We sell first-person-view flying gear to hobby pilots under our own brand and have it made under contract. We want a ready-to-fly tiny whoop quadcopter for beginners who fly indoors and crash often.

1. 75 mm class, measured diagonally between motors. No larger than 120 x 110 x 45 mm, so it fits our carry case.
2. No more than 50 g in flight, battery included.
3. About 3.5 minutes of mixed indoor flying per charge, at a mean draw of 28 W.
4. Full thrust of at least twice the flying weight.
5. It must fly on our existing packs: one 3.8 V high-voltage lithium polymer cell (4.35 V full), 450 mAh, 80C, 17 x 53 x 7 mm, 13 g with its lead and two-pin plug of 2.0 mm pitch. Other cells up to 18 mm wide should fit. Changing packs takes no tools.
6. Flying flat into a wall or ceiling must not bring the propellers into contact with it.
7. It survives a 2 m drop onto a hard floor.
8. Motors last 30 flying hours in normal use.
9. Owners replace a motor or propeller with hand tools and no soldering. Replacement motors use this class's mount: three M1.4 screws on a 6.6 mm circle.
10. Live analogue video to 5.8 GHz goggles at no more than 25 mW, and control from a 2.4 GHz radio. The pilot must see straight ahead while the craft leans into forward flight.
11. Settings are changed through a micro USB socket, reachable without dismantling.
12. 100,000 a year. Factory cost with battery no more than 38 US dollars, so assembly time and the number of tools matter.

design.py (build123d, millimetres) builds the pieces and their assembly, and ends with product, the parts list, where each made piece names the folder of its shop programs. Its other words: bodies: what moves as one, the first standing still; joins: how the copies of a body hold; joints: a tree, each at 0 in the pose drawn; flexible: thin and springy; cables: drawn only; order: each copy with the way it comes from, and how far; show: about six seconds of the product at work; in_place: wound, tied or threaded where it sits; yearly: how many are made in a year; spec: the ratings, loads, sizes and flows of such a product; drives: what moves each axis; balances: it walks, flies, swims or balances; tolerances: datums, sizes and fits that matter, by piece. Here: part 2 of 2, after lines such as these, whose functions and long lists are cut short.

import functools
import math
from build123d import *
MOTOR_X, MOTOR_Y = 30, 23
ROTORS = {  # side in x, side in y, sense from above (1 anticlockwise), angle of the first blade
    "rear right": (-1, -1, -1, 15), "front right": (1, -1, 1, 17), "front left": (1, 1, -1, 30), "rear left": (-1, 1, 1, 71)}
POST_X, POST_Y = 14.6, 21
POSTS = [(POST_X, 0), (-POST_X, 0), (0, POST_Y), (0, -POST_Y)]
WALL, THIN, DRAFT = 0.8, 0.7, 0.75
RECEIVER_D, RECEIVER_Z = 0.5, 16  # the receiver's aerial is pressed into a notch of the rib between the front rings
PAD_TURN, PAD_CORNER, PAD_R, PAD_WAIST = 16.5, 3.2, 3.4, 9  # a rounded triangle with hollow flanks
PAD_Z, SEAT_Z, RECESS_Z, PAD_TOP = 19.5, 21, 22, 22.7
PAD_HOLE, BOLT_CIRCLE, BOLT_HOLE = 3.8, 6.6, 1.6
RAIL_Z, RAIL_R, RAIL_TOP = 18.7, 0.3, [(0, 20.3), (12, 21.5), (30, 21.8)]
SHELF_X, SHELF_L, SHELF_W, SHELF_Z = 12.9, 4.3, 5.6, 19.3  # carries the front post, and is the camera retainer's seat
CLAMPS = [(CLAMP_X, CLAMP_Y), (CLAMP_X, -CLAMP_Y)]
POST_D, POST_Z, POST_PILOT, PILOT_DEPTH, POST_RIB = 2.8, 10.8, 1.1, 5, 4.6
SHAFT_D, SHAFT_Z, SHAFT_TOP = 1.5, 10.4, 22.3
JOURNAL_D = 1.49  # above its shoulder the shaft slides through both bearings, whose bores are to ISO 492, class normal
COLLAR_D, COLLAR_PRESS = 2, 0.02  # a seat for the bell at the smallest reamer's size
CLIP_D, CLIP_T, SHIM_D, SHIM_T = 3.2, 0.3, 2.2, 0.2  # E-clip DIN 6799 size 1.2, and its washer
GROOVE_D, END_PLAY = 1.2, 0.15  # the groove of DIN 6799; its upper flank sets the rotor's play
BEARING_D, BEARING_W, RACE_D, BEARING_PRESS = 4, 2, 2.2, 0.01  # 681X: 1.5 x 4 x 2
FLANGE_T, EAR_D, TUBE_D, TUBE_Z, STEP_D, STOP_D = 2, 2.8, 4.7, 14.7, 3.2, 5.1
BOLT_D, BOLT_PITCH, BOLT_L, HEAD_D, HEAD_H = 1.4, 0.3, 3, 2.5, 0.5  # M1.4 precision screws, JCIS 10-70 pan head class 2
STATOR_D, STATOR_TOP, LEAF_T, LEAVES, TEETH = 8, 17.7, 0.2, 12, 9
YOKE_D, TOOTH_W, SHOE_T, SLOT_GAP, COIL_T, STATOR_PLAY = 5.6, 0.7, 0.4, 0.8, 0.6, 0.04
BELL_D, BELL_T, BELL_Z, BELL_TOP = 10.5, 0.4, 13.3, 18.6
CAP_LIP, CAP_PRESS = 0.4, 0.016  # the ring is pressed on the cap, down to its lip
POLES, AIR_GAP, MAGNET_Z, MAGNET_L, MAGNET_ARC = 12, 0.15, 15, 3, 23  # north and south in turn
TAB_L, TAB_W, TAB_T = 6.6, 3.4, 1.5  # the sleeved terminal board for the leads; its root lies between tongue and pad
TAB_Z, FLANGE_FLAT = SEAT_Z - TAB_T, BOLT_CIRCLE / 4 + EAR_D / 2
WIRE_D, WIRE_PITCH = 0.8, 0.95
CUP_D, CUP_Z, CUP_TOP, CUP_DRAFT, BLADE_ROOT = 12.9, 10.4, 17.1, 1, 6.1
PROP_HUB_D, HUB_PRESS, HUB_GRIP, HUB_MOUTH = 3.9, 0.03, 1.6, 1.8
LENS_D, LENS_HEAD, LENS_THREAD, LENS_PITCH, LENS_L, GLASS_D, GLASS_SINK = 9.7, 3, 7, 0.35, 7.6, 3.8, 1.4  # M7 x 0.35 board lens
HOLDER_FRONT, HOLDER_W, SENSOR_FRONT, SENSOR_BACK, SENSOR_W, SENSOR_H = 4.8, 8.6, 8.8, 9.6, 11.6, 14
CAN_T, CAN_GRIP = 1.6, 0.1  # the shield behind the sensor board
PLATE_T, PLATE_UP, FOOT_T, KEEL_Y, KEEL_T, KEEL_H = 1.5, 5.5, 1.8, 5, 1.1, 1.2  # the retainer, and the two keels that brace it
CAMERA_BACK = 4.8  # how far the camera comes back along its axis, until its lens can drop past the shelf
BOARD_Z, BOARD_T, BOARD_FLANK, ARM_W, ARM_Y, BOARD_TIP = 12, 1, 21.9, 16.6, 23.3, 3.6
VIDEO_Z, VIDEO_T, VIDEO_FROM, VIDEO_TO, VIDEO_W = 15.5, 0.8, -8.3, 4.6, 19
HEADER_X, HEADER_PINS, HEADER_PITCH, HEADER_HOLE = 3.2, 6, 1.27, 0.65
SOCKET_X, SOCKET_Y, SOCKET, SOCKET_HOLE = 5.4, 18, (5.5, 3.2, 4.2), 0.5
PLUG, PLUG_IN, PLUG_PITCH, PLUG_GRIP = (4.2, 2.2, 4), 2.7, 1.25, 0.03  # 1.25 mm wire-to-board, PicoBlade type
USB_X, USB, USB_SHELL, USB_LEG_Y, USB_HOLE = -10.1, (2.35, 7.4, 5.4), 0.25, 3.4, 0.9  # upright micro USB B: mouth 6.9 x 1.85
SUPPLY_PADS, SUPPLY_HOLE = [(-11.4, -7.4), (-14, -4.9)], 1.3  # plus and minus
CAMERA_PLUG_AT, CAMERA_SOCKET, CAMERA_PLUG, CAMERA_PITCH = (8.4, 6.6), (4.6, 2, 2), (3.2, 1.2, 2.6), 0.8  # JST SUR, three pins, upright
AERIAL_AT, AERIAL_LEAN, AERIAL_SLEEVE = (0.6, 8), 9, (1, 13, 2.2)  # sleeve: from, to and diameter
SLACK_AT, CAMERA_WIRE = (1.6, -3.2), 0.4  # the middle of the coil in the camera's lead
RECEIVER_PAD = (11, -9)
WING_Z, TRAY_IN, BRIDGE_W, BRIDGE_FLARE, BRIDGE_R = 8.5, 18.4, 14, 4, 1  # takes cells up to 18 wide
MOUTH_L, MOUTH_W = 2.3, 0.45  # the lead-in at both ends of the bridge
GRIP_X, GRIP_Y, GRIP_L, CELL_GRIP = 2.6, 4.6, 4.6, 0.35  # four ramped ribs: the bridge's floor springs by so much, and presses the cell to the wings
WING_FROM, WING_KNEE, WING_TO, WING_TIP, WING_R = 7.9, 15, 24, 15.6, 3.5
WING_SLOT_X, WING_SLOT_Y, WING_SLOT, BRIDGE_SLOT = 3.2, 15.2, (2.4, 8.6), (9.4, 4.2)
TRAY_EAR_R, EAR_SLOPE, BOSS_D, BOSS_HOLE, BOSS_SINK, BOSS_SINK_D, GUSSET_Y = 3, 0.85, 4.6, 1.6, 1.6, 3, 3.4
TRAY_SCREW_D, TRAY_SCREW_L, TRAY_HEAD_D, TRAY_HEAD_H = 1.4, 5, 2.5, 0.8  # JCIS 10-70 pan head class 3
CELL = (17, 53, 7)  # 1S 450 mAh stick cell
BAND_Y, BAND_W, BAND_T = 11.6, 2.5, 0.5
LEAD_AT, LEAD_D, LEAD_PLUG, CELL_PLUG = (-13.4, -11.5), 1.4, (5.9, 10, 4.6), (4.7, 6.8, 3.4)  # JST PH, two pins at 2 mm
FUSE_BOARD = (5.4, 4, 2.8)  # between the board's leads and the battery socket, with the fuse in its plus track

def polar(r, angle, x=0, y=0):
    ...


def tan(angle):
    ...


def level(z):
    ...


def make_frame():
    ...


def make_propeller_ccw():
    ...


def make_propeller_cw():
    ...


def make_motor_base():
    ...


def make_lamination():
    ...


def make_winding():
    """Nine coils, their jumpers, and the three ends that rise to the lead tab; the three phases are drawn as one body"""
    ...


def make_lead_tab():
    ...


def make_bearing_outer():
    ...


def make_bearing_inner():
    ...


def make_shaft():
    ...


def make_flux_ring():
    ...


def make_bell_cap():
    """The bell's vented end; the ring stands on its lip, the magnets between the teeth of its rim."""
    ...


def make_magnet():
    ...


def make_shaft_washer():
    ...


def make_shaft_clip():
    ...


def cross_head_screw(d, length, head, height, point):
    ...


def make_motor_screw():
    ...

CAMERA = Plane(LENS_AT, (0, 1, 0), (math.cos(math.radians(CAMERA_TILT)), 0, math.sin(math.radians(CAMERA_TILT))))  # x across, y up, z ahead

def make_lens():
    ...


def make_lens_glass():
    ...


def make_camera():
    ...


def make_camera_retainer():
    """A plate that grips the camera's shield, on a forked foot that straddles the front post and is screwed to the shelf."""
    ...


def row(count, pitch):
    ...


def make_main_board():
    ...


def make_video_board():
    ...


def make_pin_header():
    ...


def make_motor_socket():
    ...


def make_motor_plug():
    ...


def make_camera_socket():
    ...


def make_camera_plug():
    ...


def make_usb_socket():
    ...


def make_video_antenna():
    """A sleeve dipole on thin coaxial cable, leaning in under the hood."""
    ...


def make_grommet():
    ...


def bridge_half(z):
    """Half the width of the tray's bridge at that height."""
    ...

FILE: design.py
def make_battery_tray():
    top, out = WING_Z + WALL, TRAY_IN / 2 + WALL
    side = lambda z: out - (top - z) * tan(DRAFT)
    reach = POST_X + TRAY_EAR_R * math.hypot(1, 1 / EAR_SLOPE)
    with BuildSketch() as wings:
        Polygon((out, -WING_KNEE), (out, WING_KNEE), (WING_TIP / 2, WING_TO), (-WING_TIP / 2, WING_TO), (-out, WING_KNEE), (-out, -WING_KNEE),
                (-WING_TIP / 2, -WING_TO), (WING_TIP / 2, -WING_TO), align=None)
        fillet(wings.vertices(), WING_R)
    with BuildSketch() as ears:
        Polygon((reach, 0), (0, EAR_SLOPE * reach), (-reach, 0), (0, -EAR_SLOPE * reach), align=None)
        fillet(ears.vertices().filter_by(lambda v: abs(v.X) > 1), TRAY_EAR_R)
    with BuildPart() as tray:
        with BuildSketch(Plane.XZ) as bridge:  # the cell slides through it
            Polygon((-side(0), 0), (side(0), 0), (out, top), (out - WALL, top), (side(WALL) - WALL, WALL), (WALL - side(WALL), WALL), (WALL - out, top), (-out, top), align=None)
            outside, inside, _ = bridge.vertices().group_by(Axis.Y)
            fillet(outside, BRIDGE_R)
            fillet(inside, WALL / 2)
        extrude(amount=WING_FROM, both=True)
        with BuildSketch(Plane.YZ):
            Polygon((-bridge_half(0), 0), (bridge_half(0), 0), (bridge_half(top), top), (-bridge_half(top), top), align=None)
        extrude(amount=out + 1, both=True, mode=Mode.INTERSECT)
        with BuildSketch():
            RectangleRounded(*BRIDGE_SLOT, 1.2)
        extrude(amount=WALL, mode=Mode.SUBTRACT)
        with BuildSketch(level(WING_Z)):
            add([wings.sketch, ears.sketch])
            Rectangle(TRAY_IN, 2 * WING_FROM, mode=Mode.SUBTRACT)
            with GridLocations(2 * WING_SLOT_X, 2 * WING_SLOT_Y, 2, 2):
                RectangleRounded(*WING_SLOT, 0.8, mode=Mode.SUBTRACT)
        extrude(amount=WALL, dir=(0, 0, 1))
        with BuildSketch(level(top)):  # the two mouths
            Polygon((TRAY_IN / 2 - 0.05, WING_FROM - MOUTH_L), (TRAY_IN / 2 + MOUTH_W, WING_FROM), (-TRAY_IN / 2 - MOUTH_W, WING_FROM), (0.05 - TRAY_IN / 2, WING_FROM - MOUTH_L), align=None)
            mirror(about=Plane.XZ)
        extrude(amount=top - 1.5 * WALL, dir=(0, 0, -1), taper=DRAFT, mode=Mode.SUBTRACT)
        for x in (GRIP_X, -GRIP_X):
            with BuildSketch(Plane.YZ.offset(x)):
                with Locations((GRIP_Y, WALL), (-GRIP_Y, WALL)):
                    Trapezoid(GRIP_L, WING_Z - CELL[2] + CELL_GRIP - WALL, 28, align=(Align.CENTER, Align.MIN))
            extrude(amount=WALL / 2, both=True)
        with BuildPart():  # gussets under the ears
            with BuildSketch(level(WING_Z)):
                with GridLocations(2 * out + 3.4, 2 * GUSSET_Y, 2, 2):
                    Rectangle(4, WALL + 0.1)
            extrude(amount=-7, taper=DRAFT)
            with BuildSketch(Plane.XZ):
                Polygon((-out - 3.6, WING_Z), (0.3 - out, 1.5), (out - 0.3, 1.5), (out + 3.6, WING_Z), align=None)
            extrude(amount=WING_FROM, both=True, mode=Mode.INTERSECT)
        with BuildSketch(level(top)):
            with Locations(*POSTS):
                Circle(BOSS_D / 2)
        extrude(amount=POST_Z - top)
        with Locations(*[Plane((x, y, WING_Z), z_dir=(0, 0, -1)) for x, y in POSTS]):
            CounterBoreHole(BOSS_HOLE / 2, BOSS_SINK_D / 2, BOSS_SINK, 3)
    return tray.part


def make_tray_screw():
    return cross_head_screw(TRAY_SCREW_D, TRAY_SCREW_L, TRAY_HEAD_D, TRAY_HEAD_H, 0.9)


def make_cell():
    with BuildPart() as cell:
        with BuildSketch(Plane.XZ):
            RectangleRounded(CELL[0], CELL[2], 1.6)
        extrude(amount=CELL[1] / 2, both=True)
        chamfer(cell.edges().filter_by(lambda e: abs(e.center().Y) > CELL[1] / 2 - 0.01), 0.8)
    return cell.part


def make_battery_band():
    """As it lies stretched round wing and cell."""
    wing, low = TRAY_IN / 2 + WALL, WING_Z - CELL[2]
    with BuildPart() as band:
        with BuildSketch(Plane.XZ) as loop:
            Polygon((wing, WING_Z + WALL), (-wing, WING_Z + WALL), (-wing, WING_Z), (-CELL[0] / 2, low + 1.4), (0.9 - CELL[0] / 2, low), (CELL[0] / 2 - 0.9, low),
                    (CELL[0] / 2, low + 1.4), (wing, WING_Z), align=None)
            held = loop.sketch_local
            offset(amount=BAND_T)
            add(held, mode=Mode.SUBTRACT)
        extrude(amount=BAND_W / 2, both=True)
    return band.part


def make_battery_socket():
    """A shroud whose pins end on the fuse board, mouth toward -y."""
    with BuildPart() as socket:
        Box(*LEAD_PLUG, align=(Align.CENTER, Align.MAX, Align.MIN))
        with Locations((0, -LEAD_PLUG[1], LEAD_PLUG[2] / 2)):
            Box(CELL_PLUG[0] - PLUG_GRIP, CELL_PLUG[1] - 1.8, CELL_PLUG[2] - PLUG_GRIP, align=(Align.CENTER, Align.MIN, Align.CENTER), mode=Mode.SUBTRACT)
    return socket.part


def make_fuse_board():
    """The board's leads end on one side of it, the socket's pins on the other."""
    with BuildPart() as board:
        with BuildSketch(Plane.XZ):
            RectangleRounded(FUSE_BOARD[0], FUSE_BOARD[2], 0.5)
        extrude(amount=FUSE_BOARD[1])
    return board.part


def make_cell_plug():
    with BuildPart() as plug:
        Box(*CELL_PLUG, align=(Align.CENTER, Align.MIN, Align.CENTER))
        Box(LEAD_PLUG[0], 1, CELL_PLUG[2], align=(Align.CENTER, Align.MIN, Align.CENTER))
    return plug.part


# ================================================================ assembly
def base_at(sx, sy):
    """A motor's base: one ear points outward, the leads go to the rails."""
    return Location((sx * MOTOR_X, sy * MOTOR_Y, 0), PAD_TURN * sx * sy + (180 if sx < 0 else 0))


BASES = [base_at(sx, sy) for sx, sy, _, _ in ROTORS.values()]
BELLS = [Location((sx * MOTOR_X, sy * MOTOR_Y, 0), angle) for sx, sy, _, angle in ROTORS.values()]
SOCKETS = [Location((sx * SOCKET_X, sy * SOCKET_Y, BOARD_Z + BOARD_T), 0 if sy > 0 else 180) for sx, sy, _, _ in ROTORS.values()]
SENSES = [sense for _, _, sense, _ in ROTORS.values()]
BEARING_ZS = (TUBE_Z, SEAT_Z - BEARING_W)
PLUG_Z, PLUG_Y = SOCKET[2] - PLUG_IN, LEAD_AT[1] - FUSE_BOARD[1] - LEAD_PLUG[1] - 1.8
CAMERA_PLUG_Z = BOARD_Z + BOARD_T + CAMERA_SOCKET[2] - CAMERA_PLUG[2] / 2

if __name__ == "__main__":
    base, leaf, winding, tab, screw = make_motor_base(), make_lamination(), make_winding(), make_lead_tab(), make_motor_screw()
    outer, inner, shaft, washer, clip = make_bearing_outer(), make_bearing_inner(), make_shaft(), make_shaft_washer(), make_shaft_clip()
    ring, cap, magnet, cw, ccw = make_flux_ring(), make_bell_cap(), make_magnet(), make_propeller_cw(), make_propeller_ccw()
    socket, plug, grommet, tray_screw, band = make_motor_socket(), make_motor_plug(), make_grommet(), make_tray_screw(), make_battery_band()
    assembly = Compound(children=[
        Location() * make_frame(),  # Frame-1
        *[at * base for at in BASES],  # Motor base
        *[at * Pos(0, 0, STATOR_TOP - (k + 1) * LEAF_T) * leaf for at in BASES for k in range(LEAVES)],  # Stator lamination
        *[at * winding for at in BASES],  # Stator winding
        *[at * tab for at in BASES],  # Motor lead tab
        *[at * Pos(0, 0, z) * outer for at in BASES for z in BEARING_ZS],  # Bearing outer ring
        *[at * Pos(0, 0, z) * inner for at in BELLS for z in BEARING_ZS],  # Bearing inner ring
        *[at * shaft for at in BELLS],  # Motor shaft
        *[at * washer for at in BELLS],  # Shaft washer
        *[at * clip for at in BELLS],  # Shaft clip
        *[at * ring for at in BELLS],  # Rotor ring
        *[at * cap for at in BELLS],  # Rotor cap
        *[at * Rot(0, 0, 360 * k / POLES) * magnet for at in BELLS for k in range(POLES)],  # Rotor magnet
        *[at * cw for at, sense in zip(BELLS, SENSES) if sense < 0],  # Propeller CW
        *[at * ccw for at, sense in zip(BELLS, SENSES) if sense > 0],  # Propeller CCW
        *[at * Pos(*polar(BOLT_CIRCLE / 2, 120 * k), RECESS_Z) * screw for at in BASES for k in range(3)],  # Motor screw
        Location() * make_camera_retainer(),  # Camera retainer-1
        *[Pos(x, y, SHELF_Z - FOOT_T) * Rot(180, 0, 0) * tray_screw for x, y in CLAMPS],  # Retainer screw
        CAMERA.location * make_camera(),  # Camera-1
        CAMERA.location * make_lens(),  # Camera lens-1
        CAMERA.location * make_lens_glass(),  # Lens glass-1
        Pos(0, 0, BOARD_Z) * make_main_board(),  # Main board-1
        Pos(0, 0, VIDEO_Z) * make_video_board(),  # Video board-1
        Pos(HEADER_X, 0, BOARD_Z + BOARD_T) * make_pin_header(),  # Pin header-1
        Pos(USB_X, 0, BOARD_Z + BOARD_T) * make_usb_socket(),  # USB socket-1
        Pos(*AERIAL_AT, VIDEO_Z + VIDEO_T) * make_video_antenna(),  # Video antenna-1
        *[at * socket for at in SOCKETS],  # Motor socket
        *[at * Pos(0, 0, PLUG_Z) * plug for at in SOCKETS],  # Motor plug
        Pos(*CAMERA_PLUG_AT, BOARD_Z + BOARD_T) * make_camera_socket(),  # Camera socket-1
        Pos(*CAMERA_PLUG_AT, CAMERA_PLUG_Z) * make_camera_plug(),  # Camera plug-1
        *[Pos(x, y) * grommet for x, y in POSTS],  # Grommet
        Location() * make_battery_tray(),  # Battery tray-1
        *[Pos(x, y, WING_Z + BOSS_SINK) * Rot(180, 0, 0) * tray_screw for x, y in POSTS],  # Tray screw
        Pos(0, 0, WING_Z - CELL[2] / 2) * make_cell(),  # Battery-1
        *[Pos(0, y) * band for y in (-BAND_Y, BAND_Y)],  # Battery band
        Pos(*LEAD_AT, LEAD_PLUG[2] / 2) * make_fuse_board(),  # Fuse board-1
        Pos(LEAD_AT[0], LEAD_AT[1] - FUSE_BOARD[1]) * make_battery_socket(),  # Battery socket-1
        Pos(LEAD_AT[0], PLUG_Y, LEAD_PLUG[2] / 2) * make_cell_plug(),  # Battery plug-1
    ])


# ================================================================ product
def copies(name, motor, each=1):
    """The copies of a piece that belong to one motor (0 to 3)."""
    return [f"{name}-{motor * each + k + 1}" for k in range(each)]


def every(name, count):
    return copies(name, 0, count)


PROPELLERS = [f"Propeller {'CCW' if sense > 0 else 'CW'}-{SENSES[:m + 1].count(sense)}" for m, sense in enumerate(SENSES)]
UP, DOWN, AHEAD = [0, 0, 1], [0, 0, -1], list(CAMERA.z_dir)


def rotor_copies(m):
    return [*copies("Bearing inner ring", m, 2), *copies("Rotor magnet", m, POLES), PROPELLERS[m],
            *(f"{name}-{m + 1}" for name in ("Motor shaft", "Shaft washer", "Shaft clip", "Rotor ring", "Rotor cap"))]


def motor_joins(m):
    n, leaves = m + 1, copies("Stator lamination", m, LEAVES)
    return [*([ring, f"Motor base-{n}", "press"] for ring in copies("Bearing outer ring", m, 2)),
            *([leaf, f"Motor base-{n}", "glue"] for leaf in leaves),
            *([leaf, under, "glue"] for leaf, under in zip(leaves, leaves[1:])),
            [f"Stator winding-{n}", leaves[0], "tie"],  # wound on all the teeth, over an epoxy coat of 0.05 that is drawn as part of the coils
            [f"Motor lead tab-{n}", f"Motor base-{n}", "glue"], [f"Stator winding-{n}", f"Motor lead tab-{n}", "solder"],
            [f"Rotor cap-{n}", f"Motor shaft-{n}", "press"], [f"Rotor cap-{n}", f"Rotor ring-{n}", "press"], [f"Shaft clip-{n}", f"Motor shaft-{n}", "snap"],
            *([magnet, f"Rotor ring-{n}", "glue"] for magnet in copies("Rotor magnet", m, POLES)),
            [PROPELLERS[m], f"Motor shaft-{n}", "press"], [f"Motor socket-{n}", "Main board-1", "solder"],
            [f"Motor plug-{n}", f"Motor socket-{n}", "press"]]  # held by its contacts and friction lugs, and pulled by hand


def motor_steps(m):
    """Stator, rotor and the whole motor are built aside, and the motor is screwed under its pad."""
    n, way = m + 1, lambda at: list((at * Pos(-1, 0, 0)).position - at.position)
    outer, inner = copies("Bearing outer ring", m, 2), copies("Bearing inner ring", m, 2)
    return [{"group": f"stator {n}", "steps": [
                *({"put": [leaf], "from": DOWN, "travel": 3} for leaf in copies("Stator lamination", m, LEAVES)),
                {"put": [f"Stator winding-{n}"], "in_place": "wound"}]},
            {"group": f"rotor {n}", "steps": [
                {"put": [f"Rotor cap-{n}"]}, {"put": [f"Motor shaft-{n}"], "from": UP, "travel": 8}, {"put": [f"Rotor ring-{n}"], "from": UP, "travel": 12},
                {"put": copies("Rotor magnet", m, POLES), "from": UP, "travel": 10}]},  # then balanced to 2 mg mm with epoxy putty in the cap's recess
            {"group": f"motor {n}", "steps": [
                {"put": [f"Motor base-{n}"]}, {"put": [outer[0], inner[0]], "from": DOWN, "travel": 5}, {"put": [outer[1], inner[1]], "from": UP, "travel": 5},
                {"put": [f"@stator {n}"], "from": DOWN, "travel": 8}, {"put": [f"Motor lead tab-{n}"], "from": UP, "travel": 6},
                {"put": [f"@rotor {n}"], "from": DOWN, "travel": 12}, {"put": [f"Shaft washer-{n}"], "from": UP, "travel": 4},
                {"put": [f"Shaft clip-{n}"], "from": way(BELLS[m]), "travel": 8}]},
            {"put": [f"@motor {n}"], "from": DOWN, "travel": 16}, {"put": copies("Motor screw", m, 3), "from": UP, "travel": 6}]


def cable(d, finish, *points):
    return {"d": d, "finish": finish, "through": [["airframe", list(p), list(way)] for p, way in points]}


def motor_wires(m):
    """Three phases: from the lead tab, over the bar and the ring's wall, and down into the plug."""
    sx, sy, _, _ = list(ROTORS.values())[m]
    out, wires = polar(1, PAD_TURN + 180), []
    for across, pole in zip(row(3, WIRE_PITCH), row(3, PLUG_PITCH)):
        start = polar(across, PAD_TURN + 90, *polar(FLANGE_FLAT + TAB_L, PAD_TURN + 180, MOTOR_X, MOTOR_Y))
        way = [((*start, TAB_Z + TAB_T / 2), (*out, 0)), ((14, SOCKET_Y + 0.7 + across, RAIL_Z + 1.7), (-1, -0.15, 0.08)),
               ((SOCKET_X + pole + 2.6, SOCKET_Y + across, RAIL_Z + 2.3), (-1, 0, 0)), ((SOCKET_X + pole, SOCKET_Y, BOARD_Z + BOARD_T + PLUG_Z + PLUG[2] - 0.5), (0, 0, -1))]
        wires.append(cable(WIRE_D, "black rubber", *(((sx * x, sy * y, z), (sx * u, sy * v, w)) for (x, y, z), (u, v, w) in way)))
    return wires


def camera_wires():
    """5 V, video and ground: from the camera's shield to its plug, with a coil that pays out when the boards come off their posts."""
    wires, (x, y) = [], CAMERA_PLUG_AT
    for finish, across, pole in zip(("red plastic", "yellow plastic", "black plastic"), row(3, CAMERA_WIRE + 0.1), row(3, CAMERA_PITCH)):
        r = across - SLACK_AT[1]
        coil = [((*polar(r, 90 * k, *SLACK_AT), 24.5 - 0.7 * k), (*polar(1, 90 * k + 90), -0.14)) for k in range(1, 9)]
        wires.append(cable(CAMERA_WIRE, finish, (CAMERA.from_local_coords((across, -2.5, -SENSOR_BACK - CAN_T)), -CAMERA.z_dir), *coil,
                           ((SLACK_AT[0] + r, y - 2.2, 19.4), (0, 1, 0)), ((x + pole - 0.8, y - across + 0.3, 18.4), (1, 0.1, -1.2)), ((x + pole, y, CAMERA_PLUG_Z + CAMERA_PLUG[2]), DOWN)))
    return wires


def receiver_aerial():
    """A quarter wave at 2.4 GHz, laid forward under the deck: far from the video antenna, and square to it."""
    return cable(RECEIVER_D, "grey plastic", ((*RECEIVER_PAD, BOARD_Z + BOARD_T), UP), ((13.2, -6.6, 15.2), (1, 0.9, 0)), ((19, -2.2, 15.6), (1, 0.55, 0.05)),
                 ((MOTOR_X - 4, 0, RECEIVER_Z), (1, 0, 0)), ((MOTOR_X + 6.5, 0, RECEIVER_Z), (1, 0, 0)))


def supply_wires():
    """Plus and minus: from the board to the fuse board behind the socket, and from the plug round to the cell's end."""
    wires, z = [], LEAD_PLUG[2] / 2
    for finish, pad, x in zip(("red plastic", "black plastic"), SUPPLY_PADS, row(2, -2)):
        wires.append(cable(LEAD_D, finish, ((*pad, BOARD_Z), DOWN), ((pad[0] - 1.3, pad[1], 6.8), DOWN), ((LEAD_AT[0] + x, LEAD_AT[1], z), (0, -1, 0))))
        reach = 5.3 - x
        wires.append(cable(LEAD_D, finish, ((LEAD_AT[0] + x, PLUG_Y, z), (0, -1, 0)), ((LEAD_AT[0] + 5.3, -CELL[1] / 2 - reach, z + 1.2), (1, 0, 0.1)),
                           ((LEAD_AT[0] + x + 2 * reach, -CELL[1] / 2, WING_Z - CELL[2] / 2), (0, 1, 0))))
    return wires


def gauged(d, z, under, over, **more):
    """A round face about z, with its limits."""
    return {"at": [d / 2, 0, z], "size": [under, over], **more}


KV, FULL_VOLTS, PHASE_AMPS = 15000, 4.35, 3
TORQUE = round(60 / (2 * math.pi * KV) * PHASE_AMPS, 4)  # N m at the controllers' rated current; the speed under "drives" is without load

product = {
    "name": "Indoor FPV quadcopter drone, 75 mm, with guard rings",
    "yearly": 100000,
    "pieces": {
        "Frame": {"folder": "frame", "material": "PP", "finish": "white plastic"},
        "Battery tray": {"folder": "battery_tray", "material": "PP", "finish": "white plastic"},
        "Camera retainer": {"folder": "camera_retainer", "material": "PP", "finish": "white plastic"},
        "Propeller CW": {"folder": "propeller_cw", "material": "PC", "finish": "#ff2800 clear plastic"},
        "Propeller CCW": {"folder": "propeller_ccw", "material": "PC", "finish": "#ff2800 clear plastic"},
        "Motor base": {"folder": "motor_base", "material": "aluminium 6061-T6", "finish": "black anodised aluminium",
                       "threads": [{"male": False, "d": BOLT_D, "pitch": BOLT_PITCH, "from": [*polar(BOLT_CIRCLE / 2, 120 * k), SEAT_Z],
                                    "to": [*polar(BOLT_CIRCLE / 2, 120 * k), SEAT_Z - FLANGE_T]} for k in range(3)]},
        "Stator lamination": {"folder": "stator_lamination", "material": "electrical steel M270-35A", "finish": "steel"},
        "Motor shaft": {"folder": "motor_shaft", "material": "stainless steel 420", "finish": "stainless steel"},
        "Rotor ring": {"folder": "rotor_ring", "material": "mild steel S235", "finish": "blackened steel"},
        "Rotor cap": {"folder": "rotor_cap", "material": "aluminium 6061-T6", "finish": "black anodised aluminium"},
        "Main board": {"folder": "main_board", "material": "FR4", "finish": "black plastic"},
        "Video board": {"folder": "video_board", "material": "FR4", "finish": "black plastic"},
        "Stator winding": {"bought": "enamelled copper wire 0.19 mm, 7 turns a tooth in star, wound as a brushless motor's stator 08025, 15000 KV, 4.35 V 3 A", "material": "copper", "finish": "copper", "grams": 0.18},
        "Motor lead tab": {"bought": "three-pad terminal board under heat-shrink sleeve", "material": "FR4", "finish": "black rubber", "grams": 0.06},
        "Rotor magnet": {"bought": "neodymium arc magnet N38H, 1.9 x 3 x 0.7", "material": "neodymium", "finish": "nickel", "grams": 0.03},
        "Bearing outer ring": {"bought": "ball bearing 681XZZ, 1.5 x 4 x 2", "material": "bearing steel 100Cr6", "finish": "steel", "grams": 0.09},
        "Bearing inner ring": {"bought": "ball bearing 681XZZ, 1.5 x 4 x 2", "material": "bearing steel 100Cr6", "finish": "steel", "grams": 0.03},
        "Shaft washer": {"bought": "brass shim washer 1.5 x 2.2 x 0.2", "material": "brass C260", "finish": "brass", "grams": 0.003},
        "Shaft clip": {"bought": "E-clip DIN 6799 size 1.2", "material": "spring steel", "finish": "steel", "grams": 0.01, "flexible": True},
        "Motor screw": {"bought": "cross-head precision screw M1.4 x 3, with thread lock", "material": "steel", "finish": "blackened steel", "grams": 0.05,
                        "threads": [{"male": True, "d": BOLT_D, "pitch": BOLT_PITCH, "from": [0, 0, 0], "to": [0, 0, -BOLT_L]}]},

        **dict.fromkeys(("Tray screw", "Retainer screw"), {
            "bought": "cross-head thread-forming screw 1.4 x 5", "material": "steel", "finish": "blackened steel", "grams": 0.09,
            "threads": [{"male": True, "d": TRAY_SCREW_D, "pitch": -0.5, "from": [0, 0, 0], "to": [0, 0, -TRAY_SCREW_L]}]}),
        "Camera": {"bought": "CMOS board camera, 600 TVL, 5 V 0.5 W, with M7 lens holder", "material": "FR4", "finish": "black plastic", "grams": 0.9,
                   "threads": [{"male": False, "d": LENS_THREAD, "pitch": LENS_PITCH, "from": [0, 0, -HOLDER_FRONT], "to": [0, 0, 0.4 - SENSOR_FRONT]}]},
        "Camera lens": {"bought": "wide-angle board lens M7 x 0.35, 2.1 mm", "material": "ABS", "finish": "black plastic", "grams": 0.55,
                        "threads": [{"male": True, "d": LENS_THREAD, "pitch": LENS_PITCH, "from": [0, 0, -LENS_HEAD - 0.5], "to": [0, 0, -LENS_L]}]},
        "Lens glass": {"bought": "wide-angle board lens M7 x 0.35, 2.1 mm", "material": "glass", "finish": "clear", "grams": 0.05},
        "Pin header": {"bought": "pin header 1x6, 1.27 mm pitch, board to board", "material": "PA6", "finish": "black plastic", "grams": 0.1},
        "USB socket": {"bought": "micro USB B socket, upright", "material": "stainless steel 304", "finish": "stainless steel", "grams": 0.3},
        "Video antenna": {"bought": "5.8 GHz sleeve dipole antenna on coaxial cable", "material": "copper", "finish": "black rubber", "grams": 0.3},
        "Motor socket": {"bought": "wire-to-board socket, 3 pins, 1.25 mm pitch, upright", "material": "PA6", "finish": "#ece6d2 plastic", "grams": 0.1},
        "Motor plug": {"bought": "crimp plug, 3 pins, 1.25 mm pitch, with motor leads", "material": "PA6", "finish": "#ece6d2 plastic", "grams": 0.25},
        "Camera socket": {"bought": "JST SUR socket BM03B-SURS-TF, 3 pins, 0.8 mm pitch, upright", "material": "PA6", "finish": "#ece6d2 plastic", "grams": 0.02},
        "Camera plug": {"bought": "JST SUR plug 03SUR-32S, 3 pins, on the camera's 55 mm lead", "material": "PA6", "finish": "#ece6d2 plastic", "grams": 0.1},
        "Grommet": {"bought": "rubber damping grommet for a 4 mm hole, 2.8 bore, 1 mm board", "material": "rubber", "finish": "black rubber", "grams": 0.05},
        "Battery": {"bought": "lithium polymer cell 1S HV, 3.8 V, 0.45 Ah, 80C", "material": "lithium polymer", "finish": "black plastic", "grams": 12.4},
        "Battery band": {"bought": "silicone rubber band 2.5 x 0.5, 11.5 across when slack", "material": "silicone", "finish": "white plastic", "grams": 0.08},
        "Battery socket": {"bought": "JST PH 2.0 socket, 2 solid pins, on a battery lead", "material": "PA6", "finish": "white plastic", "grams": 0.7},
        "Fuse board": {"bought": "chip fuse 12 A, size 1206, on a terminal board under heat-shrink sleeve", "material": "FR4", "finish": "black rubber", "grams": 0.15},
        "Battery plug": {"bought": "JST PH 2.0 plug, 2 pins, on the cell's lead", "material": "PA6", "finish": "white plastic", "grams": 0.6},
    },
    "bodies": {"airframe": ["Frame-1"], **{f"{name} rotor": rotor_copies(m) for m, name in enumerate(ROTORS)}},
    "joins": [*(join for m in range(4) for join in motor_joins(m)),
              ["Camera-1", "Camera retainer-1", "press"], ["Pin header-1", "Main board-1", "solder"], ["Pin header-1", "Video board-1", "solder"],
              ["Fuse board-1", "Battery socket-1", "solder"], ["USB socket-1", "Main board-1", "solder"], ["Video antenna-1", "Video board-1", "solder"], ["Camera socket-1", "Main board-1", "solder"],
              ["Battery plug-1", "Battery socket-1", "press"], ["Camera plug-1", "Camera socket-1", "press"],  # held by contacts and friction lugs, and pulled by hand
              *([band, held, "tie"] for band in every("Battery band", 2) for held in ("Battery-1", "Battery tray-1"))],  # closed bands, stretched by two fifths
    "joints": [{"name": name, "type": "hinge", "on": "airframe", "moves": f"{name} rotor", "at": [sx * MOTOR_X, sy * MOTOR_Y, STATOR_TOP], "axis": UP}
               for name, (sx, sy, _, _) in ROTORS.items()],
    "drives": [{"joint": name, "by": [f"Stator winding-{m + 1}", f"Rotor ring-{m + 1}"], "rated": TORQUE, "peak": TORQUE, "speed": KV * FULL_VOLTS * 6}
               for m, name in enumerate(ROTORS)],
    "balances": True,
    # Supply rails
    #   VBAT  the cell, 3.3 to 4.35 V, 8 A in flight and 12 A peak, through the PH plug, a 12 A fuse and two leads to the main board; the plug is the isolator.
    #         It has no low-voltage cut-out: the processor measures it and warns the pilot. It is charged off the craft; USB feeds only +5V, through a diode
    #         The four speed controllers' chips run on it, so that their pins swing the bridges' gates from rail to rail
    #   +5V   step-up converter on the main board, 0.5 A: camera (plug, red wire), video board (pin header, with a regulator of its own), 3.3 V regulator
    #   +3V3  regulator on the main board, 0.15 A: processor, motion sensor, receiver, overlay chip
    # Each motor: a three-phase bridge of 3 A on the main board, its socket and plug, three black wires; back EMF gives its angle, so it has no encoder or brake.
    # Camera: yellow wire to the overlay chip, then the pin header to the transmitter. The radio's arming switch and the failsafe stop the drives.
    "cables": [*(wire for m in range(4) for wire in motor_wires(m)), *camera_wires(), *supply_wires(),
               receiver_aerial()],
    "order": [
        {"put": ["Frame-1"]},
        *(step for m in range(4) for step in motor_steps(m)),
        {"group": "camera", "steps": [{"put": ["Camera retainer-1"]}, {"put": ["Camera-1"], "from": AHEAD, "travel": 10},
                                      {"put": ["Camera lens-1", "Lens glass-1"], "from": AHEAD, "travel": 12}]},  # screwed in to focus, then locked with a dab of silicone
        {"put": ["@camera"], "path": [list(CAMERA.z_dir * -CAMERA_BACK), [0, 0, -28]]},
        {"put": every("Retainer screw", 2), "from": DOWN, "travel": 12},
        {"group": "boards", "steps": [
            {"put": ["Main board-1"]}, {"put": [*every("Motor socket", 4), "USB socket-1", "Camera socket-1", "Pin header-1"], "from": UP, "travel": 6},
            {"put": ["Video board-1"], "from": UP, "travel": 6}, {"put": ["Video antenna-1"], "from": UP, "travel": 5},
            {"put": every("Grommet", 4), "from": DOWN, "travel": 6},
            {"put": ["Camera plug-1"], "from": UP, "travel": 8}]},  # with the boards held under the frame, which the camera's lead reaches
        {"put": ["@boards"], "from": DOWN, "travel": 28},
        {"put": every("Motor plug", 4), "from": UP, "travel": 8},  # crimped on the motors' leads, and pushed in through the wire slots
        {"group": "tray", "steps": [{"put": ["Battery tray-1"]}, {"put": every("Battery band", 2), "in_place": "opened"}]},  # stretched over the wings' tips
        {"put": ["@tray"], "from": DOWN, "travel": 8},
        {"put": every("Tray screw", 4), "from": DOWN, "travel": 16},
        {"put": PROPELLERS, "from": DOWN, "travel": 12},  # with the shaft's upper end backed, so that the bearings take no load
        {"put": ["Battery-1"], "from": [0, 1, 0], "travel": 55},
        {"group": "battery lead", "steps": [{"put": ["Battery socket-1"]}, {"put": ["Fuse board-1"], "from": [0, 1, 0], "travel": 6}]},
        {"put": ["@battery lead"], "from": DOWN, "travel": 8},  # its lead is soldered on with the boards, and only laid in place here
        {"put": ["Battery plug-1"], "from": [0, -1, 0], "travel": 8}],
    "show": [{"move": {name: sense * turns * 360 for name, (_, _, sense, _) in ROTORS.items()}, "seconds": seconds, "steady": True}
             for turns, seconds in ((1, 1.5), (4, 1.5), (13, 3))],
    "tolerances": {
        "Motor base": {"general": "ISO 2768-fH", "datums": [[-2.5, 0, SEAT_Z], [0, 0, SEAT_Z - 1]], "features": [
            *({"at": [0, 0, z + BEARING_W / 2], "size": [-0.004, 0.004], "ra": 0.8} for z in BEARING_ZS), gauged(TUBE_D, STATOR_TOP - 1, -0.012, 0),
            *({"at": [(STEP_D + BEARING_D) / 4, 0, z], "place": 0.02} for z in (TUBE_Z + BEARING_W, SEAT_Z - BEARING_W))]},
        "Stator lamination": {"features": [gauged(TUBE_D + STATOR_PLAY, LEAF_T / 2, -0.02, 0.02)]},
        "Motor shaft": {"general": "ISO 2768-fH", "datums": [[RACE_D / 2 - 0.1, 0, TUBE_Z], [JOURNAL_D / 2, 0, TUBE_Z + 1]], "features": [
            gauged(SHAFT_D, SHAFT_Z + 1, -0.005, 0, ra=0.4), gauged(JOURNAL_D, TUBE_Z + 1, -0.003, 0.002, ra=0.4), gauged(COLLAR_D + COLLAR_PRESS, BELL_Z + 0.7, -0.003, 0.003),
            {"at": [(GROOVE_D + SHAFT_D) / 4, 0, SEAT_Z + SHIM_T + CLIP_T + END_PLAY], "place": 0.02}]},
        "Rotor cap": {"general": "ISO 2768-fH", "datums": [[BELL_D / 2 - BELL_T / 2, 0, BELL_Z + CAP_LIP], [COLLAR_D / 2, 0, BELL_Z + 0.5]], "features": [
            gauged(COLLAR_D, BELL_Z + 0.5, 0, 0.01), gauged(BELL_D - 2 * BELL_T + CAP_PRESS, BELL_Z + CAP_LIP + 0.4, -0.005, 0.005, position=0.02)]},
        "Rotor ring": {"general": "ISO 2768-fH", "datums": [[BELL_D / 2 - 0.15, 0, BELL_Z + CAP_LIP], [BELL_D / 2 - BELL_T, 0, MAGNET_Z]], "features": [
            gauged(BELL_D - 2 * BELL_T, MAGNET_Z, -0.005, 0.005), gauged(BELL_D, MAGNET_Z, -0.03, 0, position=0.02)]},
        **{f"Propeller {hand}": {"features": [gauged(SHAFT_D - HUB_PRESS, CUP_Z + HUB_GRIP / 2, -0.01, 0.01)]} for hand in ("CW", "CCW")}},
    "spec": {"size": [110, 95, 39], "grams": 42, "volts": 3.8, "watts": 28, "run_hours": 0.058},
}
